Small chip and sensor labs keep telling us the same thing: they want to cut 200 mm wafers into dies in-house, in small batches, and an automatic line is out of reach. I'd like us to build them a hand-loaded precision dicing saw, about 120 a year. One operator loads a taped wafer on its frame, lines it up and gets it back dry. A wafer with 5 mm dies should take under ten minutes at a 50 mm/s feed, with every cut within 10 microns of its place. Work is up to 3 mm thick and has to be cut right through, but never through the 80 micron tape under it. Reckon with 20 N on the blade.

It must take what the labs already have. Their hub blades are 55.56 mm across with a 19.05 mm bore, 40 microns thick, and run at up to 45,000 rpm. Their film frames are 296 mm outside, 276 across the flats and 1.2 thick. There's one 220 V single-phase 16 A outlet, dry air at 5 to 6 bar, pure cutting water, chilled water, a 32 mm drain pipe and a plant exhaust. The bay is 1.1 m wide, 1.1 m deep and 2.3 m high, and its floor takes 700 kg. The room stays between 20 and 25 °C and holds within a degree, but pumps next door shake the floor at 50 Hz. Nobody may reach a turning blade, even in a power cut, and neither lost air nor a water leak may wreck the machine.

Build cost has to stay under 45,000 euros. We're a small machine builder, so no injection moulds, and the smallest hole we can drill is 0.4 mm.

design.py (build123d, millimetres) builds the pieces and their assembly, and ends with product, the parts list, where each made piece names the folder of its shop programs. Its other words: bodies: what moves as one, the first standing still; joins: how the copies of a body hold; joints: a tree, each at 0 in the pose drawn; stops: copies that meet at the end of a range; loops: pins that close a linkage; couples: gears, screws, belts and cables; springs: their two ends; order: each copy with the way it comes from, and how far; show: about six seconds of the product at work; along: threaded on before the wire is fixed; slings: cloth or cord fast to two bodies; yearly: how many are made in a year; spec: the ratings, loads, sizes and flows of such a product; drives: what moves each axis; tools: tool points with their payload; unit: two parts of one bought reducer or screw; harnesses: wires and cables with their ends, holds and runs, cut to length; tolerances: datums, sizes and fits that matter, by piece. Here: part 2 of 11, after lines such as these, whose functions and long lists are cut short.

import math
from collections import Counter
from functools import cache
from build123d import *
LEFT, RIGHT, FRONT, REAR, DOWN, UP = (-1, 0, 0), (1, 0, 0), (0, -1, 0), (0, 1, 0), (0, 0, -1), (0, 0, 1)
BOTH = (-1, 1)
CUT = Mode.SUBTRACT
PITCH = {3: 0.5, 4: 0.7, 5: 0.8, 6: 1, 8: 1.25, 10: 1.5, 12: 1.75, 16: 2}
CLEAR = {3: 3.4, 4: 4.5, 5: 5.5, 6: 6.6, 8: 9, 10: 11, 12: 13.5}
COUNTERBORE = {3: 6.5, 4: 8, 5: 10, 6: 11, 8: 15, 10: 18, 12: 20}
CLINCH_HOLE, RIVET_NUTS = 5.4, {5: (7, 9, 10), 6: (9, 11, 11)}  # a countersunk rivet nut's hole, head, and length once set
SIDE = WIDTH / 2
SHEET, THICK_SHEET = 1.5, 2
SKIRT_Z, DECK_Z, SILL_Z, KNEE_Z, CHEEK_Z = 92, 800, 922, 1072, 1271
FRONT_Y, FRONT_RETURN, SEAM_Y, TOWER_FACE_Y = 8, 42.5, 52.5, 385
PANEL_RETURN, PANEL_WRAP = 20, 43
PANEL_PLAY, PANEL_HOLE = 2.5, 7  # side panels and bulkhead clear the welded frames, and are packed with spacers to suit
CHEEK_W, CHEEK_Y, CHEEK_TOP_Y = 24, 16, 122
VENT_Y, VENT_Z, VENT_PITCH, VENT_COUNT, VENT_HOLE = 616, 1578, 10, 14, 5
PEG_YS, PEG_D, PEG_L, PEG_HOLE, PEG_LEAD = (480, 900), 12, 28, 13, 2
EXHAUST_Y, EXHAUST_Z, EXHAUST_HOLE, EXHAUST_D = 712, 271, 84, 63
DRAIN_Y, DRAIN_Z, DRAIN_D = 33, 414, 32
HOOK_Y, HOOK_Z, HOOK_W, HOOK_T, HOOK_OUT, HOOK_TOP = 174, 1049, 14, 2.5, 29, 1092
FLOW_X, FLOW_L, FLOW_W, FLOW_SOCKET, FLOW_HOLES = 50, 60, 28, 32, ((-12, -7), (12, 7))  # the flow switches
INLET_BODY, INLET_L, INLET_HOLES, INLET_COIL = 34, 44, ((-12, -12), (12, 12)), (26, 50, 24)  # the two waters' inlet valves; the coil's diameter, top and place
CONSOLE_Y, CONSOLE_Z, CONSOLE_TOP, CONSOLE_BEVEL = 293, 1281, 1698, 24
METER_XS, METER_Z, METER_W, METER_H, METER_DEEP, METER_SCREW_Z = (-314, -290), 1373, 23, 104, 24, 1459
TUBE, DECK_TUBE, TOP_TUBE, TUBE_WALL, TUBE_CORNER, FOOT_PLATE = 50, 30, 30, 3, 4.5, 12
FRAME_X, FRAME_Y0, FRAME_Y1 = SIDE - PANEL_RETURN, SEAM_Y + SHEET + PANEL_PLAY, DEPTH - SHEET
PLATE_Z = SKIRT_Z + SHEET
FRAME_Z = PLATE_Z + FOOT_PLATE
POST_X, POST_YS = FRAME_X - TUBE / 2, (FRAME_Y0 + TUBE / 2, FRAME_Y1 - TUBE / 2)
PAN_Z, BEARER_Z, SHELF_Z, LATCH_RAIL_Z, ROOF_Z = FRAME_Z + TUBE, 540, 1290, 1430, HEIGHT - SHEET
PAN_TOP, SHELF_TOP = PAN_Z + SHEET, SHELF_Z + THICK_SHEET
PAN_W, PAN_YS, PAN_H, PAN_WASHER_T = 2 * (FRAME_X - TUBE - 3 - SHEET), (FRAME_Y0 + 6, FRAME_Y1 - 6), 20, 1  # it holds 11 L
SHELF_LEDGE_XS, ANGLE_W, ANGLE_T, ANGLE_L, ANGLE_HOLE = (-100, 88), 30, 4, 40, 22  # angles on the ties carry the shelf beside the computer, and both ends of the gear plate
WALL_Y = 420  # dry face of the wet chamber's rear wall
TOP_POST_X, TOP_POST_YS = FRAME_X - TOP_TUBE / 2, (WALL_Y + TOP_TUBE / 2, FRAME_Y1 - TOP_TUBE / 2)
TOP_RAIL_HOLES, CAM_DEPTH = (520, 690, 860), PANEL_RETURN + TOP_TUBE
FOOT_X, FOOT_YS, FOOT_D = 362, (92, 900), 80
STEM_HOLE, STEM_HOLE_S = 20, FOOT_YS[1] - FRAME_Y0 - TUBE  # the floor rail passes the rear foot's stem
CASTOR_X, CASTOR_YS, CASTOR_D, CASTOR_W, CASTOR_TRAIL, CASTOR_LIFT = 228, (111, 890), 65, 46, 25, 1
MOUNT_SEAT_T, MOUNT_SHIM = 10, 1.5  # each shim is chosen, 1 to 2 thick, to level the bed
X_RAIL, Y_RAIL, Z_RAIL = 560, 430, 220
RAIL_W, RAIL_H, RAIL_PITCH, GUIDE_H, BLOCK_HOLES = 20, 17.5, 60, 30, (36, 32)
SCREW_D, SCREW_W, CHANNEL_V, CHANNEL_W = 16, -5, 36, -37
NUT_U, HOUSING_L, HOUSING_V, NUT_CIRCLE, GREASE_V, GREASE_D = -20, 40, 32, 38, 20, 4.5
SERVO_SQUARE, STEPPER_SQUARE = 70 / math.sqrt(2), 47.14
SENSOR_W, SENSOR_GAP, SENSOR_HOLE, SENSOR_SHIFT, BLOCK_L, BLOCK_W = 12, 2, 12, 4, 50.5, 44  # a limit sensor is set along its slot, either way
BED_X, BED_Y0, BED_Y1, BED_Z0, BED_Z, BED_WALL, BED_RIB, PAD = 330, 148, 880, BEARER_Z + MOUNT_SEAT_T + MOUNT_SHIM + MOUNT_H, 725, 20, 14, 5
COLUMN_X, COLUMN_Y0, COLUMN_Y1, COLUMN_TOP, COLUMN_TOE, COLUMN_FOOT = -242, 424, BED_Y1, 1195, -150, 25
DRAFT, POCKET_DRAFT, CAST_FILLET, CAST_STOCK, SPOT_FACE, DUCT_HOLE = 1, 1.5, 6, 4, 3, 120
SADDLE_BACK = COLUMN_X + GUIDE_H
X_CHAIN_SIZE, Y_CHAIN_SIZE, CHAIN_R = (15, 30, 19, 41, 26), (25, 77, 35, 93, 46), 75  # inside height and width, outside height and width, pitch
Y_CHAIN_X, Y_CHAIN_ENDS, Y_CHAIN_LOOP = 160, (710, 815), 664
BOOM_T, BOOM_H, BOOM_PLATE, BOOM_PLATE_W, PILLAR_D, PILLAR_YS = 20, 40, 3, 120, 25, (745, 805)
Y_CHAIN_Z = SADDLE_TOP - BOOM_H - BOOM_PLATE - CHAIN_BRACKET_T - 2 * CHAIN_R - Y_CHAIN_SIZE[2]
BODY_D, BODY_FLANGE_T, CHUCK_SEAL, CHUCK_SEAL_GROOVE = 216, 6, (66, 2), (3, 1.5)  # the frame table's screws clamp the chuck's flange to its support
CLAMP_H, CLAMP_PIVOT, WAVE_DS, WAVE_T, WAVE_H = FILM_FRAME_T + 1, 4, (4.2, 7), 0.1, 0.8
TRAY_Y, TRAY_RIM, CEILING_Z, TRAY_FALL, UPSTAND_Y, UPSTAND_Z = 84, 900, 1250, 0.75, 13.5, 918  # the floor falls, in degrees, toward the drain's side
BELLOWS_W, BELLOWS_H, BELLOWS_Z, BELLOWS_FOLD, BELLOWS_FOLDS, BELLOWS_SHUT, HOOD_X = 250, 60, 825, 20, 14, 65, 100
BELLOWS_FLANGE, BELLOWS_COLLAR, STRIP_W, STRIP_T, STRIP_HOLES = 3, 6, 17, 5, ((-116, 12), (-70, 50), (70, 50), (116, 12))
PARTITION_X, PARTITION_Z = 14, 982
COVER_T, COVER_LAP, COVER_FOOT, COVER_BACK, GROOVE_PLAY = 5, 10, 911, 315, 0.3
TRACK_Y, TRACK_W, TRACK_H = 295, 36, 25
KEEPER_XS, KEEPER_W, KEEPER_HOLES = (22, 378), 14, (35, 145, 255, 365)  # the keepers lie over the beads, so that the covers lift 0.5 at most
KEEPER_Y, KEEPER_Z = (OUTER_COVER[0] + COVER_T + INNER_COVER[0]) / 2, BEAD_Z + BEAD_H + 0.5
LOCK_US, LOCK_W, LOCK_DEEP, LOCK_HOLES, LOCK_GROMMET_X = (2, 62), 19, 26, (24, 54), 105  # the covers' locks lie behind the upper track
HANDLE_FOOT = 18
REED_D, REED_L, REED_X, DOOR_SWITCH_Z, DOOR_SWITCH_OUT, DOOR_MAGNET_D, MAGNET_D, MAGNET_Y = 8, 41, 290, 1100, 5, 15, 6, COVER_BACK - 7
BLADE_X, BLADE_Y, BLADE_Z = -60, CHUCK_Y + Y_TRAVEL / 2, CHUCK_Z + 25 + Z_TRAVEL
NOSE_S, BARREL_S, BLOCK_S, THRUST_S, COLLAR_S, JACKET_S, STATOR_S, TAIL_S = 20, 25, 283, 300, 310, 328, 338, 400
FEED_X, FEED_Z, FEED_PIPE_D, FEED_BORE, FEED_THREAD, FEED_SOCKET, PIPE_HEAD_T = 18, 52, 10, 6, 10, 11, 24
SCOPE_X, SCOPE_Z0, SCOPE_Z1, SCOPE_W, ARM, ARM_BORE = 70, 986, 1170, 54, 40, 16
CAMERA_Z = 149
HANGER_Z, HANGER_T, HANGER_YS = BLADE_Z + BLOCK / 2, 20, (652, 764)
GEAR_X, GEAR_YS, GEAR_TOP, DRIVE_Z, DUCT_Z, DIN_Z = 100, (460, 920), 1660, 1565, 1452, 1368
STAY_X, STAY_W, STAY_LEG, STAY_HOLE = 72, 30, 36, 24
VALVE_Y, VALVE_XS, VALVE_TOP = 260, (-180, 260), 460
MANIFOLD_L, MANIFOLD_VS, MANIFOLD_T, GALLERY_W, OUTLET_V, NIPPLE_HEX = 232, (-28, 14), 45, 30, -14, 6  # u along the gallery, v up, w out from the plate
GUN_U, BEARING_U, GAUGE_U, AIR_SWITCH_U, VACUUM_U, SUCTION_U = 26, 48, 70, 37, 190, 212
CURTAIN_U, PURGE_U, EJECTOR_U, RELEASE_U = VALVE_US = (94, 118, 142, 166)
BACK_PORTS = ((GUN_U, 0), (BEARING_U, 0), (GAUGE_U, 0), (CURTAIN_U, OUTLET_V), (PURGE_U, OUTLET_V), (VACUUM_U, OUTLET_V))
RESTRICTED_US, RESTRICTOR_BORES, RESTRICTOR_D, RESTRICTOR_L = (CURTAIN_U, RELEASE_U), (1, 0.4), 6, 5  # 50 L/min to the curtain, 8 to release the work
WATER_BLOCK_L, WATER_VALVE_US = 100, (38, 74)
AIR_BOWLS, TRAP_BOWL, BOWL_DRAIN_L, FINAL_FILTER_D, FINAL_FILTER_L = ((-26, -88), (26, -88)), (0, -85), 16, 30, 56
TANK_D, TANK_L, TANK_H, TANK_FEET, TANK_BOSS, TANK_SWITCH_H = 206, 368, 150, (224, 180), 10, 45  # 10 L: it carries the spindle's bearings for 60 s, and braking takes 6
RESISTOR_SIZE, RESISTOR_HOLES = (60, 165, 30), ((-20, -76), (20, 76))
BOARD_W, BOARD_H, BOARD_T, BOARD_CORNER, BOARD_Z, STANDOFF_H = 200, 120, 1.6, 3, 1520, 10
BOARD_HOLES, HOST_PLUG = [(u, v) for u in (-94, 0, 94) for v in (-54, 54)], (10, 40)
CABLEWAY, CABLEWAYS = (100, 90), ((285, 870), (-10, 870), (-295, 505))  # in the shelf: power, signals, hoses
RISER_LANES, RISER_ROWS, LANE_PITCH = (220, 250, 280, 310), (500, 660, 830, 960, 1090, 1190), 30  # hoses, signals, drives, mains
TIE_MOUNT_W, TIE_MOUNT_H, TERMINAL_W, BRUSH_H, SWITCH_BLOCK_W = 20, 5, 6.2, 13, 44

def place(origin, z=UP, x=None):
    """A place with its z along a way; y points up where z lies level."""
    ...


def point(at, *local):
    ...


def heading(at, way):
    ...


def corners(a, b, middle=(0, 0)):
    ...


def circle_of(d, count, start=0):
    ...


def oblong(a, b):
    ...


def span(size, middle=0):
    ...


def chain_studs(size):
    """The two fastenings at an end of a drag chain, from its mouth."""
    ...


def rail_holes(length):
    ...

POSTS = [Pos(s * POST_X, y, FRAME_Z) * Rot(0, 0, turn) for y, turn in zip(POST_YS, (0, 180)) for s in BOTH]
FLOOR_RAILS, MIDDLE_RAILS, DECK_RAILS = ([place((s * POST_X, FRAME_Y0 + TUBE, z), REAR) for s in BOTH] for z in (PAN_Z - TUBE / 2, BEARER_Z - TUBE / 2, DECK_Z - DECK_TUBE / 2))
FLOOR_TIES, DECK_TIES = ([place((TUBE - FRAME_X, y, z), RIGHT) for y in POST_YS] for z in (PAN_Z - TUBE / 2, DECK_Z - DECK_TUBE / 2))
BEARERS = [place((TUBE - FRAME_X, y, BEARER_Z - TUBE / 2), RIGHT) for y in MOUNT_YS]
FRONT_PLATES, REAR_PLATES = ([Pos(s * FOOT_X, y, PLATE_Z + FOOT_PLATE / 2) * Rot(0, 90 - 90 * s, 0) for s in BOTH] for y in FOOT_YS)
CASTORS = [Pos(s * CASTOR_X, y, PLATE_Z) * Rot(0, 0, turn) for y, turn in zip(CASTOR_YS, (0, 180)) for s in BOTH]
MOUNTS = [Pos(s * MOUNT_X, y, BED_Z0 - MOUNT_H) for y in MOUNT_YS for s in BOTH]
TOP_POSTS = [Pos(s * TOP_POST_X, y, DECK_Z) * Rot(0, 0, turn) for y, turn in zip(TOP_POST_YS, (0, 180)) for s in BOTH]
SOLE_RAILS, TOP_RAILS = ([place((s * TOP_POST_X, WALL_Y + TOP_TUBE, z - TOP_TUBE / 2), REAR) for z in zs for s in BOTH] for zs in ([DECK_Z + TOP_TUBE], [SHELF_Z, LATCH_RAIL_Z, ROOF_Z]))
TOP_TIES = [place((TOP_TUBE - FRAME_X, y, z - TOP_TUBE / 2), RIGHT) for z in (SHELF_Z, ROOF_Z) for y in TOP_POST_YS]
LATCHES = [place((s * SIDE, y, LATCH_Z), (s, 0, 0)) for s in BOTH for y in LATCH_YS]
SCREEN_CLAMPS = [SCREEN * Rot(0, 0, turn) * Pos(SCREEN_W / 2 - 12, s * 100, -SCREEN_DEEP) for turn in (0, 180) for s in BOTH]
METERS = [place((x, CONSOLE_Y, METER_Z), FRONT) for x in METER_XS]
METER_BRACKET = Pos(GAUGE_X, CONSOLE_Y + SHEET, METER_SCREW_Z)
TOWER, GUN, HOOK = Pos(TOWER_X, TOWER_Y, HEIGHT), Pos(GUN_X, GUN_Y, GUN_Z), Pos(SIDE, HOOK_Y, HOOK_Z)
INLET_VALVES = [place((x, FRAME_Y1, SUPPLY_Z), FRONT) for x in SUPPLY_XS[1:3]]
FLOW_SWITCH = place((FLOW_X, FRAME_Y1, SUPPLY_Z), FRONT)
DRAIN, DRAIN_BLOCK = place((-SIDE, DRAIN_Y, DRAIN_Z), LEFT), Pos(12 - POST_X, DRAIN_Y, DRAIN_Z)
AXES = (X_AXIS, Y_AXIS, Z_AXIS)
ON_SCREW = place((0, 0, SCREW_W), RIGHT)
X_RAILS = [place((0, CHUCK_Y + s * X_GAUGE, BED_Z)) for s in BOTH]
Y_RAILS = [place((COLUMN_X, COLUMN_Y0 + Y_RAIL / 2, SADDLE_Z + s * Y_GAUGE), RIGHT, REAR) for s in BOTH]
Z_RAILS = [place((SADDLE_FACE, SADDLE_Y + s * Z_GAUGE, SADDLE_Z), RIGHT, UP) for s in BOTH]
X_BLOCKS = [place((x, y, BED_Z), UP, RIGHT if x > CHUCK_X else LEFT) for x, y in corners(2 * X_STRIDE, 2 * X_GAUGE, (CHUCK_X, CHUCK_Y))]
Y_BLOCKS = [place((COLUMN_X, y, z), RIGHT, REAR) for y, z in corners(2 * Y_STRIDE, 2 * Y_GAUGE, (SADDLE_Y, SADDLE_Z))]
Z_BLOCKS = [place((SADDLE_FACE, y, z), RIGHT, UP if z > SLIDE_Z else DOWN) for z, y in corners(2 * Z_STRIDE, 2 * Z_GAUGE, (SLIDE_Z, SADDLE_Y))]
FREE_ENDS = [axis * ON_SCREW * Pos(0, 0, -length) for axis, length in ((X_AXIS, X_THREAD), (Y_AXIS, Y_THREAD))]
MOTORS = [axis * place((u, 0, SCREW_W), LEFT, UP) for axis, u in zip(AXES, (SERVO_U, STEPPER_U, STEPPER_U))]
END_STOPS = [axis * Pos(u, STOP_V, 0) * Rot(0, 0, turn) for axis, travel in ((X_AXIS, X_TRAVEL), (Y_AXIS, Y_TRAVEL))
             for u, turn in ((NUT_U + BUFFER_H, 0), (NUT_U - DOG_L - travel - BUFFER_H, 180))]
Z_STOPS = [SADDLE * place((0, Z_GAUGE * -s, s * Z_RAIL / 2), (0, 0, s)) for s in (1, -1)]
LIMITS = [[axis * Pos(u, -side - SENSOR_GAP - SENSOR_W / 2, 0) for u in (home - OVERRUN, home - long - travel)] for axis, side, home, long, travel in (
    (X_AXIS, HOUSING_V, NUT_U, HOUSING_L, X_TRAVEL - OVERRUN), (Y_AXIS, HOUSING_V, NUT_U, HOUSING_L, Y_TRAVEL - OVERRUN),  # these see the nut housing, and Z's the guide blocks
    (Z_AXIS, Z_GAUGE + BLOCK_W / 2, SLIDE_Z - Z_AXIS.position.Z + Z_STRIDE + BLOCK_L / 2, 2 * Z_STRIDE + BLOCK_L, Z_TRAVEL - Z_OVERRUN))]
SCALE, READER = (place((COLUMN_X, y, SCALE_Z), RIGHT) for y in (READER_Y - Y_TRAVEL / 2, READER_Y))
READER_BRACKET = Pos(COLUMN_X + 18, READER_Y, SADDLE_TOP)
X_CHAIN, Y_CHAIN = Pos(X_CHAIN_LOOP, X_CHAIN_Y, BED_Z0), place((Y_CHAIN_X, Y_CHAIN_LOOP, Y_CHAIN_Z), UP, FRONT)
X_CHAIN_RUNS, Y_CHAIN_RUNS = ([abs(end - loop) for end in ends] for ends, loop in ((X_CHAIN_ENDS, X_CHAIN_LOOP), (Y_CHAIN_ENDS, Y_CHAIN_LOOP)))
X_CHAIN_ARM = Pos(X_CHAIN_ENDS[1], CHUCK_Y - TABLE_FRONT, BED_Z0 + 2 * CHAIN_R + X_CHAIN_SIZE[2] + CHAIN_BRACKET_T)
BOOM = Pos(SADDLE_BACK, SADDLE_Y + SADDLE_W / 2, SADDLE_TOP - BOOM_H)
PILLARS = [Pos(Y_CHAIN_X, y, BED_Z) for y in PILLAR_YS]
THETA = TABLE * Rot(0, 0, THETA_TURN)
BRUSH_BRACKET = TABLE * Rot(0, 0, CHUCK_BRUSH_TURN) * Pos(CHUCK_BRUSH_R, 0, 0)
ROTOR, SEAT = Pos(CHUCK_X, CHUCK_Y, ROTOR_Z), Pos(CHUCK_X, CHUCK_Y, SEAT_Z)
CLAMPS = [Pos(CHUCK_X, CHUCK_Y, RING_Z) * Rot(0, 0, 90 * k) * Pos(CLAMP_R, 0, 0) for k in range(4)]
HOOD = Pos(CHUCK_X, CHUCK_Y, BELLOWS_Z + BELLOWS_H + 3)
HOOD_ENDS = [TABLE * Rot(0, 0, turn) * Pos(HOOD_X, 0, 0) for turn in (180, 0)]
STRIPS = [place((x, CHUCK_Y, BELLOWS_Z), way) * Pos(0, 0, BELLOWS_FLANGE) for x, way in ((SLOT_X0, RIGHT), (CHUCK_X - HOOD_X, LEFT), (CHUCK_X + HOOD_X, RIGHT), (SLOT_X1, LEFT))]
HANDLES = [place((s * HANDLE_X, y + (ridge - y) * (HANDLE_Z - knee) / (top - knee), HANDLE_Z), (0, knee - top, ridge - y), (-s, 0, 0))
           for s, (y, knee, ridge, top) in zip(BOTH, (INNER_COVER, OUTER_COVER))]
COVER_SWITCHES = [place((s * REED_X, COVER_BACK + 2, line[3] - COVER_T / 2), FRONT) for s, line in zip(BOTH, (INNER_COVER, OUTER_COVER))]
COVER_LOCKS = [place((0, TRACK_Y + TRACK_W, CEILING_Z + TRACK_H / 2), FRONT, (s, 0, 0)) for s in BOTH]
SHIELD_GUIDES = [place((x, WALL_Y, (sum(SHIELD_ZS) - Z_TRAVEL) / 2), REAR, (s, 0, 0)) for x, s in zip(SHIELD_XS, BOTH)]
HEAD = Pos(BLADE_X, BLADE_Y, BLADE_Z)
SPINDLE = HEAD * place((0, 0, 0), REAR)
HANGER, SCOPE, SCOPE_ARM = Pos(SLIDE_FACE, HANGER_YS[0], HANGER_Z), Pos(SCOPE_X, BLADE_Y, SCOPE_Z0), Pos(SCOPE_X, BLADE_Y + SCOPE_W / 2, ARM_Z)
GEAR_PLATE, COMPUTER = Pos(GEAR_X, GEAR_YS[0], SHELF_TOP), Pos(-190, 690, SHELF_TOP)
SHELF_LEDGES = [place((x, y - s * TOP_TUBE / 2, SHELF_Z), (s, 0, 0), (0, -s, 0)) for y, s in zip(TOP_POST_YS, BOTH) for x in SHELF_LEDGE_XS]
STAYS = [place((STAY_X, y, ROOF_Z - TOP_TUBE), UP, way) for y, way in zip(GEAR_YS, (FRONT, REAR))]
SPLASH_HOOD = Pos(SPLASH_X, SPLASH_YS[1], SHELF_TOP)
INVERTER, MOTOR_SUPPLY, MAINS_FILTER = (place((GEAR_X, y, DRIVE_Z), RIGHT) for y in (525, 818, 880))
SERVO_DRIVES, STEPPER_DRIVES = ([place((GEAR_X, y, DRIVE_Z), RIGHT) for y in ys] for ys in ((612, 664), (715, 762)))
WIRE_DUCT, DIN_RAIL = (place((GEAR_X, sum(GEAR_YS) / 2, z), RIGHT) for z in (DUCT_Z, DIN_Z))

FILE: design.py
RAIL_DEVICES = {name: (DIN_RAIL * Pos(u, 0, 7.5), size) for name, u, size in (  # width, height, depth, and the number and pitch of the terminals
    ("Breaker-1", 178, (36, 85, 70, 2, 18)), ("Contactor-1", 136, (45, 77, 86, 4, 10)), ("Safety relay-1", 89, (45, 100, 114, 6, 6)), ("Control supply-1", 9, (105, 90, 55, 5, 7)),
    *[(name, u, (ways * TERMINAL_W, 48, 40, ways, TERMINAL_W)) for name, u, ways in (
        ("Earth block-1", -64, 6), ("Fuse block-1", -96, 4), ("Mains block-1", -122, 4), ("Control block-1", -158, 5), ("Control block-2", -190, 5))])}
MOUTHS = {"RJ45": (12, 7), "Micro-Fit 2x3": (10, 7), **{f"pluggable {pitch} {pins}": (pitch * pins + 1, 7) for pitch in (3.81, 5.08) for pins in range(2, 9)}}
COMPUTER_SOCKETS = {name: (by, size, place(spot, way)) for name, by, size, spot, way in (
    ("power", "pluggable 5.08 2", (11, 6), (75, -120, 60), FRONT), ("bus", "RJ45", (12, 6), (75, -120, 30), FRONT), ("video", "HDMI", (15, 6), (0, -120, 70), FRONT),
    ("touch", "USB-A", (13, 6), (35, -120, 70), FRONT), ("lines", "D-sub 37", (55, 6), (100, -10, 50), RIGHT), ("scale", "D-sub 15", (25, 6), (20, 120, 50), REAR),
    ("camera", "RJ45", (12, 6), (70, 120, 50), REAR))}
COVER_GROMMETS = [place((s * x, TOWER_FACE_Y + SHEET, COVER_SWITCHES[1].position.Z), REAR) for x in (REED_X, LOCK_GROMMET_X) for s in BOTH]
DOOR_FILTER = place((SHEET - SIDE, VENT_Y, VENT_Z), RIGHT)
FAN_BRACKET, FAN = Pos(FRAME_X, VENT_Y, LATCH_RAIL_Z), place((FRAME_X - THICK_SHEET, VENT_Y, VENT_Z), LEFT)
VALVE_PLATE = Pos(0, VALVE_Y, PAN_Z + SHEET)
AIR_UNIT = place((-100, VALVE_Y, 370), FRONT)
AIR_INLET = AIR_UNIT * place((-47, 0, GALLERY_W), LEFT)
MANIFOLD, WATER_BLOCK = AIR_UNIT * Pos(47 + NIPPLE_HEX, 0, 0), Pos(-20, VALVE_Y + THICK_SHEET + 14, 240)
EJECTOR, WATER_TRAP = MANIFOLD * Pos(SUCTION_U, -150, 0), MANIFOLD * Pos(MANIFOLD_L + NIPPLE_HEX + 20, OUTLET_V, 0)
AIR_VALVES = [MANIFOLD * Pos(u, 0, MANIFOLD_T) for u in VALVE_US]
RESTRICTORS = [MANIFOLD * Pos(u, OUTLET_V, MANIFOLD_T - 0.5) for u in RESTRICTED_US]
PRESSURE_SWITCHES = [MANIFOLD * place((u, MANIFOLD_VS[1], GALLERY_W), REAR) for u in (AIR_SWITCH_U, VACUUM_U)]
NIPPLES = [MANIFOLD * place((u, v, GALLERY_W), way) for u, v, way in ((0, 0, LEFT), (MANIFOLD_L, OUTLET_V, RIGHT))]
AIR_PORTS = [*[MANIFOLD * place((*spot, 0), DOWN) for spot in BACK_PORTS], *[MANIFOLD * place((u, MANIFOLD_VS[0], GALLERY_W), FRONT) for u in (EJECTOR_U, SUCTION_U)],
             EJECTOR * place((-35, -4, 9), LEFT), EJECTOR * place((0, 15, 9), REAR), WATER_TRAP * place((20, 0, GALLERY_W), RIGHT)]
WATER_VALVES = [WATER_BLOCK * Pos(u, 0, 0) for u in WATER_VALVE_US]
WATER_INLET = WATER_BLOCK * place((0, 0, GALLERY_W - MANIFOLD_T), LEFT)
WATER_PORTS = [WATER_BLOCK * place((u, 32, GALLERY_W - MANIFOLD_T), REAR) for u in WATER_VALVE_US]
CUTTING_SWITCH = WATER_PORTS[0] * place((FLOW_W / 2, 0, NIPPLE_HEX + FLOW_L / 2), LEFT, UP)
WATER_OUTLETS = [WATER_PORTS[0] * Pos(0, 0, NIPPLE_HEX + FLOW_L), WATER_PORTS[1]]
TANK = Pos(-208, 640, PAN_Z + SHEET)
TANK_PORTS = [*[place((s * 30, -TANK_L / 2 - TANK_BOSS, TANK_H), FRONT) for s in BOTH], place((0, 80, TANK_H + TANK_D / 2 + TANK_BOSS)), place((0, -30, TANK_H - TANK_D / 2 - TANK_BOSS), DOWN, REAR)]
TANK_INLET, FINAL_FILTER, TANK_SWITCH, TANK_DRAIN = (TANK * at for at in TANK_PORTS)
TANK_OUTLET = FINAL_FILTER * Pos(0, 0, FINAL_FILTER_L)
RESISTOR = Pos(318, 580, SHELF_TOP)
BOARD = place((GEAR_X - STANDOFF_H, sum(GEAR_YS) / 2, BOARD_Z), LEFT)
STANDOFFS = [BOARD * Pos(*spot, -STANDOFF_H) for spot in BOARD_HOLES]
RISER = Pos(sum(RISER_LANES) / 4, FRAME_Y1 - TUBE, DECK_Z - DECK_TUBE / 2)
RISER_Y = RISER.position.Y - THICK_SHEET
EDGE_TRIMS = [Pos(x, y, SHELF_Z) for x, y in CABLEWAYS]


# ---- Fastenings
class Bolts:
    """Like screws at one joint. The spots lie on the face of the tapped piece, way points into it, grip is what the heads clamp."""
    KINDS = {"Cap": "ISO4762", "Button": "ISO7380", "Shoulder": f"low-head shoulder screw {CLAMP_PIVOT} x {CLAMP_H + WAVE_H:g},"}
    every, count = [], Counter()

    def __init__(self, head, d, length, grip, way, spots, on=(Location(),)):
        self.head, self.d, self.length, self.grip, self.way = head, d, length, grip, heading(on[0], way)
        self.piece, self.standard = f"{head} screw M{d}x{length}", f"{self.KINDS[head]} M{d}x{length}"
        self.out = tuple(0 - v for v in self.way)
        self.faces = [place(point(at, *spot), self.out) for at in on for spot in spots]
        self.copies = [f"{self.piece}-{self.count[self.piece] + k + 1}" for k in range(len(self.faces))]
        self.count[self.piece] += len(self.faces)
        self.nut, self.nuts = None, {}
        self.every.append(self)

    def into(self, nut, wall, *holders):
        """A wall thinner than the screw's diameter carries nuts. The holders share them in turn."""
        self.nut, self.wall = nut, wall
        self.nuts = {f"{nut}-{self.count[nut] + k + 1}": holders[k * len(holders) // len(self.faces)] for k in range(len(self.faces))}
        self.count[nut] += len(self.faces)
        return self

    def in_tube(self, *tubes):
        return self.into(f"Rivet nut M{self.d}", TUBE_WALL, *tubes)

    def in_sheet(self, *sheets, t=THICK_SHEET):
        return self.into("Clinch nut", t, *sheets)

    def in_stainless(self, *sheets, t=THICK_SHEET):
        return self.into("Stainless clinch nut", t, *sheets)


def level(spots, z=0):
    return [(a, b, z) for a, b in spots]


CASTOR_BOLTS = Bolts("Cap", 8, 14, 4, UP, level(corners(84, 60)), CASTORS)
MOUNT_BOLTS = Bolts("Cap", 12, 25, TUBE_WALL, UP, [(0, 0, -MOUNT_SEAT_T - MOUNT_SHIM)], MOUNTS)
TOP_FRAME_BOLTS = Bolts("Cap", 6, 16, TUBE_WALL, DOWN, [(s * TOP_POST_X, y, DECK_Z) for s in BOTH for y in TOP_RAIL_HOLES]).in_tube("Deck rail-1", "Deck rail-2")
TONGUE_BOLTS = [Bolts("Button", 4, 8, 3, UP, [(0, 0, -CAM_DEPTH)], [at]) for at in LATCHES]
PAN_BOLTS = Bolts("Button", 5, 12, SHEET + PAN_WASHER_T, DOWN, [(s * 250, y, PAN_Z) for y in POST_YS for s in BOTH]).in_tube("Floor tie-1", "Floor tie-2")
SHELF_BOLTS, ROOF_BOLTS = (Bolts("Button", 5, 12, t, DOWN, [(s * TOP_POST_X, y, z) for s in BOTH for y in TOP_RAIL_HOLES]).in_tube(f"Top rail-{k}", f"Top rail-{k + 1}")
                           for k, z, t in ((1, SHELF_Z, THICK_SHEET), (5, ROOF_Z, SHEET)))
POST_HOLES = (180, 270, 340, 550, 740)
SIDE_BOLTS = [Bolts("Button", 5, length, SHEET + play, way, [(s * (POST_X + 12), y, z) for s in BOTH for z in POST_HOLES[::2]]).in_tube(f"{post}-1", f"{post}-2")
              for post, y, way, play, length in (("Front post", FRAME_Y0, REAR, PANEL_PLAY, 16), ("Rear post", FRAME_Y1, FRONT, 0, 12))]
SERVICE_BOLTS, LOWER_REAR_BOLTS = (Bolts("Button", 5, 12, SHEET, FRONT, [(s * (POST_X - 12), FRAME_Y1, z) for s in BOTH for z in zs]).in_tube("Rear post-1", "Rear post-2")
                                   for zs in (POST_HOLES[:2], POST_HOLES[2:]))
TOP_POST_HOLES = (930, 1200, 1340, 1640)
MIDDLE_REAR_BOLTS, UPPER_REAR_BOLTS = (Bolts("Button", 5, 12, SHEET, FRONT, [(s * TOP_POST_X, FRAME_Y1, z) for s in BOTH for z in zs]).in_tube("Top rear post-1", "Top rear post-2")
                                       for zs in (TOP_POST_HOLES[:2], TOP_POST_HOLES[2:]))
CHAMBER_BOLTS = Bolts("Button", 5, 12, SHEET, REAR, [(s * TOP_POST_X, WALL_Y, z) for s in BOTH for z in TOP_POST_HOLES[:2]]).in_tube("Top front post-1", "Top front post-2")
FRONT_BOLTS = Bolts("Button", 5, 12, SHEET, UP, [(s * 300, 35, PLATE_Z) for s in BOTH])
SILL_BOLTS = Bolts("Button", 5, 12, SHEET, REAR, [(x, FRAME_Y0, DECK_Z - DECK_TUBE / 2) for x in (-295, -100, 100, 295)]).in_tube("Deck tie-1")
CHEEK_BOLTS = {s: Bolts("Button", 4, 6, SHEET, (s, 0, 0), [(s * (SIDE - CHEEK_W), TOWER_FACE_Y - 11, z) for z in (1000, 1200)]).in_sheet(copy, t=SHEET)
               for s, copy in zip(BOTH, ("Left cheek-1", "Right cheek-1"))}
BULKHEAD_BOLTS = [Bolts("Button", 5, 16, SHEET + PANEL_PLAY, (s, 0, 0), [(s * (FRAME_X - TOP_TUBE), TOP_POST_YS[0], z) for z in (1340, 1600)]).in_tube(f"Top front post-{k}") for k, s in enumerate(BOTH, 1)]
CONSOLE_BOLTS = Bolts("Button", 4, 8, SHEET, FRONT, [(x, TOWER_FACE_Y, z) for x in (-240, 0, 240) for z in (CONSOLE_Z + 28, CONSOLE_TOP - 42)]).in_sheet("Console-1", t=SHEET)
SCREEN_BOLTS = Bolts("Button", 4, 8, THICK_SHEET, UP, [(0, 0, 0)], SCREEN_CLAMPS)
METER_BRACKET_BOLT = Bolts("Button", 4, 8, SHEET, REAR, [(0, 0, 0)], [METER_BRACKET]).in_sheet("Meter bracket-1")
METER_BOLTS = Bolts("Button", 4, 8, THICK_SHEET, UP, [(0, s * 20, -METER_DEEP) for s in BOTH], METERS)
HOOK_BOLTS = Bolts("Button", 4, 6, HOOK_T, LEFT, [(0, y, -15) for y in (34, 52)], [HOOK]).in_sheet("Right cheek-1", t=SHEET)
EXHAUST_BOLTS = Bolts("Button", 5, 12, THICK_SHEET, DOWN, [(POST_X, EXHAUST_Y + s * 45, PAN_Z) for s in BOTH]).in_tube("Floor rail-2")
FLOW_BOLTS = Bolts("Button", 4, 8, SHEET, UP, level(FLOW_HOLES), [FLOW_SWITCH])
DRAIN_BOLTS = Bolts("Cap", 5, 25, 12, REAR, [(0, FRAME_Y0 - DRAIN_Y, s * 27) for s in BOTH], [DRAIN_BLOCK]).in_tube("Front post-1")

COLUMN_BOLTS = [Bolts("Cap", 10, 45, COLUMN_FOOT, DOWN, [(x, y, BED_Z) for y in (470, 650, 825)]) for x in (-300, -172)]
RAIL_BOLTS = [Bolts("Cap", 5, 20, 9, DOWN, [(u, 0, 0) for u in rail_holes(length)], rails) for length, rails in ((X_RAIL, X_RAILS), (Y_RAIL, Y_RAILS), (Z_RAIL, Z_RAILS))]
BLOCK_BOLTS = [Bolts("Cap", 5, length, length - 5, DOWN, level(corners(*BLOCK_HOLES), GUIDE_H), blocks) for length, blocks in ((20, X_BLOCKS), (35, Y_BLOCKS), (16, Z_BLOCKS))]
HOUSING_BOLTS = [Bolts("Cap", 5, 20, 9, DOWN, level(corners(20, 48, (NUT_U - HOUSING_L / 2, 0)), GUIDE_H), [axis]) for axis in AXES]
NUT_BOLTS = [Bolts("Cap", 5, 20, 10, DOWN, level(circle_of(NUT_CIRCLE, 4, 45), NUT_U), [axis * ON_SCREW]) for axis in AXES]
SUPPORT_BOLTS = [Bolts("Cap", 4, 20, 10, UP, level(circle_of(44, 4, 45), 12), [axis * ON_SCREW]) for axis in AXES]
BRACKET_BOLTS = [Bolts("Cap", 5, 20, 9, DOWN, level(corners(26, 48, (52, 0)), CHANNEL_W), [axis]) for axis in AXES]
MOTOR_BOLTS = [Bolts("Cap", d, length, grip, UP, level(corners(square, square)), [at])
               for at, (d, length, grip, square) in zip(MOTORS, [(5, 16, 7.5, SERVO_SQUARE)] + 2 * [(4, 12, 5, STEPPER_SQUARE)])]
FREE_END_BOLTS = [Bolts("Cap", 6, 45, 35, FRONT, [(s * 23, -25, -10) for s in BOTH], [at]) for at in FREE_ENDS]
END_STOP_BOLTS = [Bolts("Cap", 5, 25, 15, DOWN, [(u, 0, 0) for u in (16, 28)], END_STOPS[k:k + 2]) for k in (0, 2)]
Z_STOP_BOLTS = [Bolts("Cap", 5, 20, 10, DOWN, [(u, 0, 0) for u in (-12, -36)], [at]) for at in Z_STOPS]
LIMIT_BOLTS = [Bolts("Cap", 3, 22, SENSOR_W, DOWN, [(SENSOR_HOLE, 0, 0)], places) for places in LIMITS]
SCALE_BOLTS = Bolts("Cap", 4, 25, 18, DOWN, [(s * 167.5, 14, 0) for s in BOTH], [SCALE])
READER_BOLTS = Bolts("Cap", 4, 16, 8, DOWN, [(s * 20, -9, 18) for s in BOTH], [READER])
READER_BRACKET_BOLTS = Bolts("Cap", 4, 12, 5, DOWN, [(26, s * 8, 0) for s in BOTH], [READER_BRACKET])

THETA_BOLTS = Bolts("Cap", 6, 25, 17, UP, level(circle_of(130, 6)), [THETA])
BRUSH_BRACKET_BOLTS = Bolts("Cap", 4, 10, THICK_SHEET, DOWN, [(10, s * 6, 0) for s in BOTH], [BRUSH_BRACKET])
ROTOR_BOLTS = Bolts("Cap", 6, 40, 32, DOWN, level(circle_of(90, 6)), [ROTOR])
RING_BOLTS = Bolts("Cap", 4, 20, BODY_FLANGE_T + 6, DOWN, level(circle_of(236, 6, 15)), [SEAT])
CLAMP_BOLTS = Bolts("Shoulder", 3, 8, CLAMP_H + WAVE_H, DOWN, [(0, 0, 0)], CLAMPS)
HOOD_END_BOLTS = Bolts("Cap", 4, 10, THICK_SHEET, DOWN, [(13, s * 50, 0) for s in BOTH], HOOD_ENDS)
HOOD_BOLTS = Bolts("Button", 4, 6, SHEET, DOWN, level(corners(2 * HOOD_X - 24, 200), -SHEET), [HOOD]).in_stainless("Saddle end-1", "Saddle end-2")
BELLOWS_BOLTS = [Bolts("Button", 4, 10, THICK_SHEET + BELLOWS_FLANGE, UP, level(STRIP_HOLES), [at]) for at in STRIPS]
LOWER_TRACK_BOLTS = Bolts("Button", 4, 10, SHEET, UP, [(x, KEEPER_Y, TRAY_RIM) for x in (-330, -110, 110, 330)])
UPPER_TRACK_BOLTS = Bolts("Cap", 4, 25, TRACK_H - 4.5, DOWN, [(x, TRACK_Y + TRACK_W - 7, CEILING_Z) for x in (-330, -150, 150, 330)]).in_stainless("Rear wall-1", t=SHEET)
LOCK_SCREWS = Bolts("Cap", 4, 30, 20, UP, [(u, 0, 0) for u in LOCK_HOLES], COVER_LOCKS)
HANDLE_BOLTS = [Bolts("Button", 4, 10, COVER_T, UP, [(HANDLE_FOOT - 7, s * 28, 0) for s in BOTH], [at]).in_stainless(f"Cover handle-{k}") for k, at in enumerate(HANDLES, 1)]
PARTITION_BOLTS = [Bolts("Button", 4, 6, SHEET, DOWN, [(PARTITION_X + 13, y, CEILING_Z - SHEET) for y in (360, 395)]).in_stainless("Partition-1"),
                   Bolts("Button", 4, 6, SHEET, FRONT, [(PARTITION_X + 13, WALL_Y - SHEET, z) for z in (1170, 1220)]).in_stainless("Partition-1")]
GUIDE_BOLTS = Bolts("Button", 4, 10, SHEET, UP, [(8, v, 0) for v in (-100, 0, 100)], SHIELD_GUIDES)
KEEPER_BOLTS = [Bolts("Button", 4, 12, THICK_SHEET, DOWN, [(s * x, KEEPER_Y, KEEPER_Z) for x in KEEPER_HOLES]) for s in BOTH]

HANGER_BOLTS = Bolts("Cap", 6, 25, 12, LEFT, [(0, y, z) for y, z in corners(88, 30, (56, 63))], [HANGER])
SPINDLE_BOLTS = Bolts("Cap", 6, 30, HANGER_T, DOWN, level(corners(60, 52, (BLADE_X, sum(HANGER_YS) / 2)), HANGER_Z))
END_CAP_BOLTS = Bolts("Cap", 6, 25, 13, DOWN, level(corners(66, 66), TAIL_S), [SPINDLE])
NOSE_BOLTS = Bolts("Cap", 4, 16, 8.5, REAR, [(x, BARREL_S, z) for x, z in circle_of(50, 4)[:3]], [HEAD])
NOZZLE_BOLTS = Bolts("Cap", 3, 10, 4, LEFT, [(38, s * 6, 17) for s in BOTH], [HEAD])
ARM_BOLTS = Bolts("Cap", 6, 45, 33, DOWN, level(corners(26, 80, (SCOPE_X, 708)), HANGER_Z + HANGER_T))
SCOPE_BOLTS = Bolts("Cap", 4, 16, 7, REAR, [(x, 0, z) for x, z in corners(26, 26)], [SCOPE_ARM])
CAMERA_BOLTS = Bolts("Cap", 3, 10, 6, FRONT, [(s * 10, 14.5, CAMERA_Z) for s in BOTH], [SCOPE])
SCOPE_LID_BOLTS = Bolts("Button", 3, 8, THICK_SHEET, REAR, [(x, THICK_SHEET - SCOPE_W / 2, z) for x, z in corners(47, 150, (0, (SCOPE_Z1 - SCOPE_Z0) / 2))], [SCOPE])

GEAR_PLATE_BOLTS = Bolts("Button", 4, 8, THICK_SHEET, DOWN, [(-28, y, 0) for y in (40, 230, 420)], [GEAR_PLATE]).in_sheet("Shelf-1")
COMPUTER_BOLTS = Bolts("Button", 4, 8, 2, DOWN, level(corners(216, 180)), [COMPUTER]).in_sheet("Shelf-1")
RESISTOR_BOLTS = Bolts("Button", 4, 8, 2, DOWN, level(RESISTOR_HOLES), [RESISTOR]).in_sheet("Shelf-1")
INVERTER_SIZE, SERVO_DRIVE_SIZE, STEPPER_DRIVE_SIZE, MOTOR_SUPPLY_SIZE, FILTER_SIZE = (105, 143, 158), (40, 168, 170), (34, 118, 76), (50, 160, 115), (50, 110, 45)
DRIVE_BOLTS = Bolts("Button", 4, 8, 3, LEFT, [point(at, 0, s * (size[1] / 2 - 6), 0) for size, places in (
    (INVERTER_SIZE, [INVERTER]), (SERVO_DRIVE_SIZE, SERVO_DRIVES), (STEPPER_DRIVE_SIZE, STEPPER_DRIVES), (MOTOR_SUPPLY_SIZE, [MOTOR_SUPPLY]), (FILTER_SIZE, [MAINS_FILTER]))
    for at in places for s in BOTH]).in_sheet("Gear plate-1")
DIN_BOLTS = Bolts("Button", 4, 6, 1, DOWN, [(u, 0, 0) for u in (-200, -15, 200)], [DIN_RAIL]).in_sheet("Gear plate-1")
DUCT_BOLTS = Bolts("Button", 4, 6, 1.5, DOWN, [(u, 0, 0) for u in (-200, 0, 200)], [WIRE_DUCT]).in_sheet("Gear plate-1")
FAN_BRACKET_BOLTS = Bolts("Button", 5, 12, THICK_SHEET, DOWN, [(TOP_POST_X, y, LATCH_RAIL_Z) for y in TOP_RAIL_HOLES[:2]]).in_tube("Top rail-4")
FAN_BOLTS = Bolts("Cap", 4, 30, 25, DOWN, level(corners(105, 105)), [FAN]).in_sheet("Fan bracket-1")
VALVE_PLATE_BOLTS = Bolts("Button", 4, 8, THICK_SHEET, DOWN, [(x, 28, 0) for x in (-140, 40, 220)], [VALVE_PLATE]).in_sheet("Floor pan-1", t=SHEET)
TANK_BOLTS = Bolts("Button", 4, 8, 3, DOWN, level(corners(*TANK_FEET)), [TANK]).in_sheet("Floor pan-1", t=SHEET)
AIR_UNIT_BOLTS = Bolts("Button", 4, 8, 3, DOWN, [(0, s * 28, 0) for s in BOTH], [AIR_UNIT]).in_sheet("Valve plate-1")
MANIFOLD_BOLTS = Bolts("Cap", 4, 25, 20, DOWN, [(8, -20, 0), (MANIFOLD_L - 10, 6, 0)], [MANIFOLD]).in_sheet("Valve plate-1")
AIR_VALVE_BOLTS = Bolts("Cap", 3, 22, 16, DOWN, [(s * 7, OUTLET_V / 2 + s * 15, 0) for s in BOTH], AIR_VALVES)
EJECTOR_BOLTS = Bolts("Cap", 4, 25, 18, DOWN, [(s * 20, 9, 0) for s in BOTH], [EJECTOR]).in_sheet("Valve plate-1")
TRAP_BOLTS = Bolts("Button", 4, 8, 2, DOWN, [(s * 14, 22, 0) for s in BOTH], [WATER_TRAP]).in_sheet("Valve plate-1")

WATER_BLOCK_BOLTS = Bolts("Cap", 4, 25, 20, FRONT, [(u, -14, -30) for u in (20, WATER_BLOCK_L - 8)], [WATER_BLOCK]).in_sheet("Valve plate-1")
WATER_VALVE_BOLTS = Bolts("Cap", 4, 20, 12, DOWN, [(s * 12, -OUTLET_V / 2 + s * 15, 0) for s in BOTH], WATER_VALVES)
BOARD_BOLTS = Bolts("Button", 3, 8, BOARD_T, DOWN, level(BOARD_HOLES), [BOARD])
RISER_BOLTS = Bolts("Button", 5, 12, THICK_SHEET, REAR, [(RISER.position.X + s * LANE_PITCH, y, z) for y, z in (tuple(RISER.position)[1:], (FRAME_Y1 - TOP_TUBE, SHELF_Z - TOP_TUBE / 2))
                                                         for s in BOTH]).in_tube("Deck tie-2", "Top tie-2")

PIPE_HEAD_BOLTS = Bolts("Cap", 4, 25, 18, FRONT, [(s * 6.5, NOSE_S, FEED_Z - 2) for s in BOTH], [HEAD])
X_TRAY_BOLTS = Bolts("Button", 5, 12, SHEET, UP, [(x, BED_Y0 + 11, BED_Z0) for x in (20, 120, 220)])
X_ARM_BOLTS = Bolts("Button", 4, 8, THICK_SHEET, REAR, [(x, 0, 11) for x in (3, 13)], [X_CHAIN_ARM])
BOOM_BOLTS = Bolts("Cap", 5, 20, 12, FRONT, [(x, 0, z) for x, z in corners(20, 24, (20, BOOM_H / 2))], [BOOM])
BOOM_PLATE_BOLTS = Bolts("Button", 4, 12, BOOM_PLATE, UP, [(Y_CHAIN_X - SADDLE_BACK + s * (BOOM_PLATE_W / 2 - 8), BOOM_T / 2, 0) for s in BOTH], [BOOM])
PILLAR_BOLTS = Bolts("Button", 5, 12, SHEET, DOWN, [(0, 0, Y_CHAIN_Z - SHEET - BED_Z)], PILLARS)
CHAIN_BOLTS = [Bolts("Button", 4, length, (size[2] - size[0]) / 2, DOWN, level(chain_studs(size)), [at * Pos(-runs[0], 0, 0)]).in_sheet(f"{a} chain tray-1", t=SHEET)
               for a, length, size, runs, at in (("X", 8, X_CHAIN_SIZE, X_CHAIN_RUNS, X_CHAIN), ("Y", 12, Y_CHAIN_SIZE, Y_CHAIN_RUNS, Y_CHAIN))]
LEDGE_BOLTS = [Bolts("Button", 5, 12, (k + 1) * THICK_SHEET, REAR, [(ANGLE_HOLE, 0, 0)], SHELF_LEDGES[k::2]) for k in (0, 1)]
STAY_BOLTS = [Bolts("Button", 4, 8, THICK_SHEET, LEFT, [(0, 0, -STAY_HOLE)], [at]).in_sheet("Gear plate-1") for at in STAYS]
STAY_TIE_BOLTS = Bolts("Button", 5, 12, THICK_SHEET, UP, [(STAY_X, y, ROOF_Z - TOP_TUBE) for y in TOP_POST_YS]).in_tube("Top tie-3", "Top tie-4")
SPLASH_BOLTS = Bolts("Button", 4, 8, SHEET, DOWN, [(-12, y, 0) for y in (-90, -14)], [SPLASH_HOOD]).in_sheet("Shelf-1")
INLET_BOLTS = Bolts("Button", 4, 8, SHEET, UP, level(INLET_HOLES), INLET_VALVES)


# ---- Features. Each works inside the open BuildPart; an outline across x is in (y, z), across y in (x, z), across z in (x, y)
WAY = {"x": Vector(RIGHT), "y": Vector(REAR), "z": Vector(UP)}


def across(axis, at):
    return {"x": Plane.YZ.offset(at), "y": Plane.XZ.offset(-at), "z": Plane.XY.offset(at)}[axis]


def block(xs, ys, zs, mode=Mode.ADD):
    with Locations((sum(xs) / 2, sum(ys) / 2, sum(zs) / 2)):
        Box(*(abs(b - a) for a, b in (xs, ys, zs)), mode=mode)


def figure(axis, at, outline, r=0):
    """The sketch of an outline, its corners rounded by r or by their own third number."""
    with BuildSketch(across(axis, at), mode=Mode.PRIVATE) as section:
        Polygon(*[corner[:2] for corner in outline], align=None)
        for a, b, radius in [(*corner, r)[:3] for corner in outline]:
            if radius:
                fillet(section.vertices().sort_by_distance((a, b, 0))[0], radius)
    return section.sketch


def prism(axis, ends, outline, mode=Mode.ADD, r=0):
    """An outline extruded between two stations."""
    extrude(figure(axis, min(ends), outline, r), max(ends) - min(ends), dir=WAY[axis], mode=mode)


def drafted(axis, ends, outline, mode=Mode.ADD, r=0, blend=0):
    """A cast form that narrows from its first station to its second, where its edges are blended."""
    way = WAY[axis] * math.copysign(1, ends[1] - ends[0])
    face = figure(axis, ends[0], outline, r).face()
    with BuildPart(mode=Mode.PRIVATE) as form:
        extrude(face if face.normal_at().dot(way) > 0 else -face, abs(ends[1] - ends[0]), taper=POCKET_DRAFT if mode == CUT else DRAFT)
        if blend:
            fillet(form.faces().sort_by(Axis((0, 0, 0), way))[-1].edges(), blend)
    add(form.part, mode=mode)


def rounds(axis, ends, d, spots=((0, 0),)):
    """Round bosses between two stations."""
    with BuildSketch(across(axis, min(ends))) as section:
        with Locations(*spots):
            Circle(d / 2)
    extrude(section.sketch, max(ends) - min(ends), dir=WAY[axis])


def bores(axis, ends, d, spots=((0, 0),)):
    with Locations(across(axis, sum(ends) / 2)):
        with Locations(*spots):
            Cylinder(d / 2, max(ends) - min(ends), mode=CUT)


def hexagon(ends, flats, mode=Mode.ADD):
    prism("z", ends, circle_of(flats / math.cos(math.pi / 6), 6), mode)


def turned(profile, mode=Mode.ADD):
    """A profile of (diameter, z) revolved about z."""
    with BuildSketch(Plane.XZ) as section:
        Polygon(*[(d / 2, z) for d, z in profile], align=None)
    revolve(section.sketch, Axis.Z, mode=mode)


def sleeve(outside, inside, ends, mode=Mode.ADD):
    turned(oblong((inside, outside), ends), mode)


def piped(path, d, bore):
    """A tube swept along a path."""
    with BuildSketch(Plane(path @ 0, z_dir=path % 0)) as section:
        Circle(d / 2)
        Circle(bore / 2, mode=CUT)
    sweep(section.sketch, path)


def route(points, r):
    with BuildLine() as line:
        FilletPolyline(*points, radius=r)
    return line.wire()


def strip(line, t, r):
    """The section of a bent sheet: the metal lies left of the line, r is the inside radius."""
    line = [Vector(*p) for p in line]
    ways = [(b - a).normalized() for a, b in zip(line, line[1:])]
    lefts = [Vector(-w.Y, w.X) for w in ways]
    edges = [Edge.make_line(line[k], line[k] + lefts[k] * t) for k in (0, -1)]
    for off in (0, t):
        here = line[0] + lefts[0] * off
        for k, (a, b) in enumerate(zip(ways, ways[1:])):
            turn = math.atan2(a.cross(b).Z, a.dot(b))
            back = (r + t * (turn > 0)) * math.tan(abs(turn) / 2)
            start, end = line[k + 1] - a * back + lefts[k] * off, line[k + 1] + b * back + lefts[k + 1] * off
            edges += [Edge.make_line(here, start)] if (start - here).length > 1e-6 else []
            edges.append(Edge.make_tangent_arc(start, a, end))
            here = end
        edges.append(Edge.make_line(here, line[-1] + lefts[-1] * off))
    return Face(Wire.combine(edges)[0])


def bent(axis, ends, line, t=SHEET, r=None):
    """A sheet whose bends all run along one axis."""
    extrude(across(axis, min(ends)) * strip(line, t, r or t), max(ends) - min(ends), dir=WAY[axis])


def panel(axis, at, side, outline, flanges, t=SHEET, r=None, short=None):
    """A sheet with its outer face at a station and square flanges toward a side. flanges: {edge: outside height, or (height, return lip)};
    short: {edge: how far the flange stops short of the edge's start and end}. Corners between two flanges close to 0.2."""
    r, short, plane, inward = r or t, short or {}, across(axis, at), WAY[axis] * side
    tips = [plane.from_local_coords(p) for p in outline]
    count = len(tips)
    ways = [(tips[(k + 1) % count] - tips[k]).normalized() for k in range(count)]
    normal = sum((tips[k - 1].cross(tips[k]) for k in range(count)), Vector()).normalized()
    ins, backs = [normal.cross(w) for w in ways], [(r + t) * (k in flanges) for k in range(count)]
    flat = [tips[k] + ways[k] * (backs[k - 1] / ways[k].dot(ins[k - 1])) + ways[k - 1] * (backs[k] / ways[k - 1].dot(ins[k])) for k in range(count)]
    extrude(Face(Wire.make_polygon(flat)), t, dir=inward)
    for k, legs in flanges.items():
        high, lip = legs if isinstance(legs, tuple) else (legs, 0)
        first, last = short.get(k, (0, 0))
        start, length = flat[k] - ins[k] * (r + t) + ways[k] * first, (flat[(k + 1) % count] - flat[k]).length - first - last
        section = Plane(start, x_dir=-ins[k], z_dir=inward.cross(ins[k]))
        extrude(section * strip([(-r - t, 0), (0, 0), (0, high)] + [(-lip, high)] * bool(lip), t, r), length, dir=ways[k])
        for other, stops, root, way in (((k - 1) % count, first, start, -ways[k]), ((k + 1) % count, last, start + ways[k] * length, ways[k])):
            turn = round(ways[k].get_angle(ways[other]), 3)
            if other in flanges and (turn < 90 or other not in short and not stops):
                wing = [root + ins[k] * a + inward * b for a, b in oblong((0, t), (r + t, high - (r + t) * bool(lip)))]
                extrude(Face(Wire.make_polygon(wing)), r + t if k % 2 and turn == 90 else stops + r * math.tan(math.radians(turn / 2)) - 0.2, dir=way)


def drilled(piece, bolts, places, d, ends, countersink=0):
    """Holes at those screws of a joint that meet the piece; ends run from the joint's face toward the heads."""
    box = piece.part.bounding_box(optimal=False)
    near = lambda p: all(lo - 8 <= v <= hi + 8 for lo, v, hi in zip(box.min, p, box.max))
    spots = {tuple(round(v, 2) + 0 for v in spot.position): spot for at in places or [Location()] for face in bolts.faces if near((spot := at.inverse() * face).position)}
    if spots:
        with Locations(*[spot * Pos(0, 0, sum(ends) / 2) for spot in spots.values()]):
            Cylinder(d / 2, ends[1] - ends[0], mode=CUT)
        if countersink:
            with Locations(*spots.values()):
                Cone(d / 2, countersink / 2, (countersink - d) / 2, align=(Align.CENTER, Align.CENTER, Align.MAX), mode=CUT)


def tapped(piece, joints, *places):
    for bolts in joints:
        drilled(piece, bolts, places, bolts.d, (bolts.grip - bolts.length - 3 * PITCH[bolts.d], 0))


def cleared(piece, joints, *places, sunk=0):
    """Clearance holes, with counterbores that run up to sunk above the heads' seats."""
    for bolts in joints:
        drilled(piece, bolts, places, CLEAR[bolts.d], (0, bolts.grip))
        if sunk:
            drilled(piece, bolts, places, COUNTERBORE[bolts.d], (bolts.grip, bolts.grip + sunk))


def clinch_holes(piece, joints, *places):
    for bolts in joints:
        drilled(piece, bolts, places, CLINCH_HOLE, (-bolts.wall, 0))


def about(built, datum):
    """A piece that is laid out on the cabinet's sizes, with its own datum as origin."""
    with BuildPart() as piece:
        add(datum.inverse() * built.part)
    return piece.part


# ---- Frames
def frame_tube(w, h, length, places, nutted=(), clears=()):
    with BuildPart() as tube:
        with BuildSketch():
            RectangleRounded(w, h, TUBE_CORNER)
            RectangleRounded(w - 2 * TUBE_WALL, h - 2 * TUBE_WALL, TUBE_CORNER - TUBE_WALL, mode=CUT)
        extrude(amount=length)
        for bolts in nutted:
            hole, head, _ = RIVET_NUTS[bolts.d]
            drilled(tube, bolts, places, hole, (-TUBE_WALL, 0), head)
        cleared(tube, clears, *places, sunk=h)
    return tube.part


RAIL_L, TIE_L = FRAME_Y1 - FRAME_Y0 - 2 * TUBE, 2 * (FRAME_X - TUBE)
TOP_RAIL_L, TOP_TIE_L = FRAME_Y1 - WALL_Y - 2 * TOP_TUBE, 2 * (FRAME_X - TOP_TUBE)


def make_front_post():
    return frame_tube(TUBE, TUBE, DECK_Z - FRAME_Z, POSTS[:2], [SIDE_BOLTS[0], DRAIN_BOLTS])


def make_rear_post():
    return frame_tube(TUBE, TUBE, DECK_Z - FRAME_Z, POSTS[2:], [SIDE_BOLTS[1], SERVICE_BOLTS, LOWER_REAR_BOLTS])


def make_floor_rail():
    with BuildPart() as rail:
        add(frame_tube(TUBE, TUBE, RAIL_L, FLOOR_RAILS, [EXHAUST_BOLTS]))
        bores("y", (-TUBE / 2, 0), STEM_HOLE, [(0, STEM_HOLE_S)])
    return rail.part


def make_middle_rail():
    return frame_tube(TUBE, TUBE, RAIL_L, MIDDLE_RAILS)


def make_deck_rail():
    return frame_tube(TUBE, DECK_TUBE, RAIL_L, DECK_RAILS, [TOP_FRAME_BOLTS])


def make_floor_tie():
    return frame_tube(TUBE, TUBE, TIE_L, FLOOR_TIES, [PAN_BOLTS])


def make_deck_tie():
    return frame_tube(TUBE, DECK_TUBE, TIE_L, DECK_TIES, [SILL_BOLTS, RISER_BOLTS])


def make_bearer():
    return frame_tube(TUBE, TUBE, TIE_L, BEARERS, clears=[MOUNT_BOLTS])


def foot_plate(ys, at):
    with BuildPart() as plate:
        prism("z", span(FOOT_PLATE), oblong((CASTOR_X - 58 - FOOT_X, FRAME_X - FOOT_X), [y - at.position.Y for y in ys]), r=4)
        block((SIDE - PANEL_WRAP - 3 - FOOT_X, TUBE), [y - at.position.Y for y in (0, FRAME_Y0)], span(FOOT_PLATE), CUT)  # passes the side panel's flange
        bores("z", span(FOOT_PLATE), 16)
        tapped(plate, [CASTOR_BOLTS], at)
        drilled(plate, FRONT_BOLTS, [at], FRONT_BOLTS.d, (-FOOT_PLATE, 0))
    return plate.part


def make_front_foot_plate():
    return foot_plate((20, 156), FRONT_PLATES[1])


def make_rear_foot_plate():
    return foot_plate((845, FRAME_Y1), REAR_PLATES[1])


def make_top_front_post():
    return frame_tube(TOP_TUBE, TOP_TUBE, ROOF_Z - DECK_Z, TOP_POSTS[:2], [CHAMBER_BOLTS, *BULKHEAD_BOLTS])


def make_top_rear_post():
    with BuildPart() as post:
        add(frame_tube(TOP_TUBE, TOP_TUBE, ROOF_Z - DECK_Z, TOP_POSTS[2:], [MIDDLE_REAR_BOLTS, UPPER_REAR_BOLTS]))
        bores("x", span(TOP_TUBE), REED_D, [(0, DOOR_SWITCH_Z - DECK_Z)])
    return post.part


def make_sole_rail():
    with BuildPart() as rail:
        add(frame_tube(TOP_TUBE, TOP_TUBE, TOP_RAIL_L, SOLE_RAILS, clears=[TOP_FRAME_BOLTS]))
        bores("x", span(TOP_TUBE), PEG_HOLE, [(0, y - SOLE_RAILS[0].position.Y) for y in PEG_YS])
    return rail.part


def make_top_rail():
    return frame_tube(TOP_TUBE, TOP_TUBE, TOP_RAIL_L, TOP_RAILS, [ROOF_BOLTS])


def make_top_tie():
    return frame_tube(TOP_TUBE, TOP_TUBE, TOP_TIE_L, TOP_TIES, [RISER_BOLTS, STAY_TIE_BOLTS])


def make_shelf_ledge():
    with BuildPart() as angle:
        prism("z", span(ANGLE_L), [(0, 0), (ANGLE_W, 0), (ANGLE_W, ANGLE_T), (ANGLE_T, ANGLE_T), (ANGLE_T, ANGLE_W), (0, ANGLE_W)])
        tapped(angle, LEDGE_BOLTS[:1], SHELF_LEDGES[0])
    return angle.part


def make_levelling_foot():
    with BuildPart() as foot:
        turned([(0, 14), (FOOT_D, 14), (FOOT_D - 2, 19), (60, 29), (30, 37), (24, 38), (22, 46), (16, 47), (16, 135), (0, 135)])
        hexagon((52, 64), 22)
    return foot.part


def make_foot_pad():
    with BuildPart() as pad:
        rounds("z", (0, 14), FOOT_D)
        fillet(pad.edges().sort_by(Axis.Z)[0], 3)
    return pad.part


CASTOR_AXLE = (-CASTOR_TRAIL, CASTOR_LIFT + CASTOR_D / 2 - PLATE_Z)
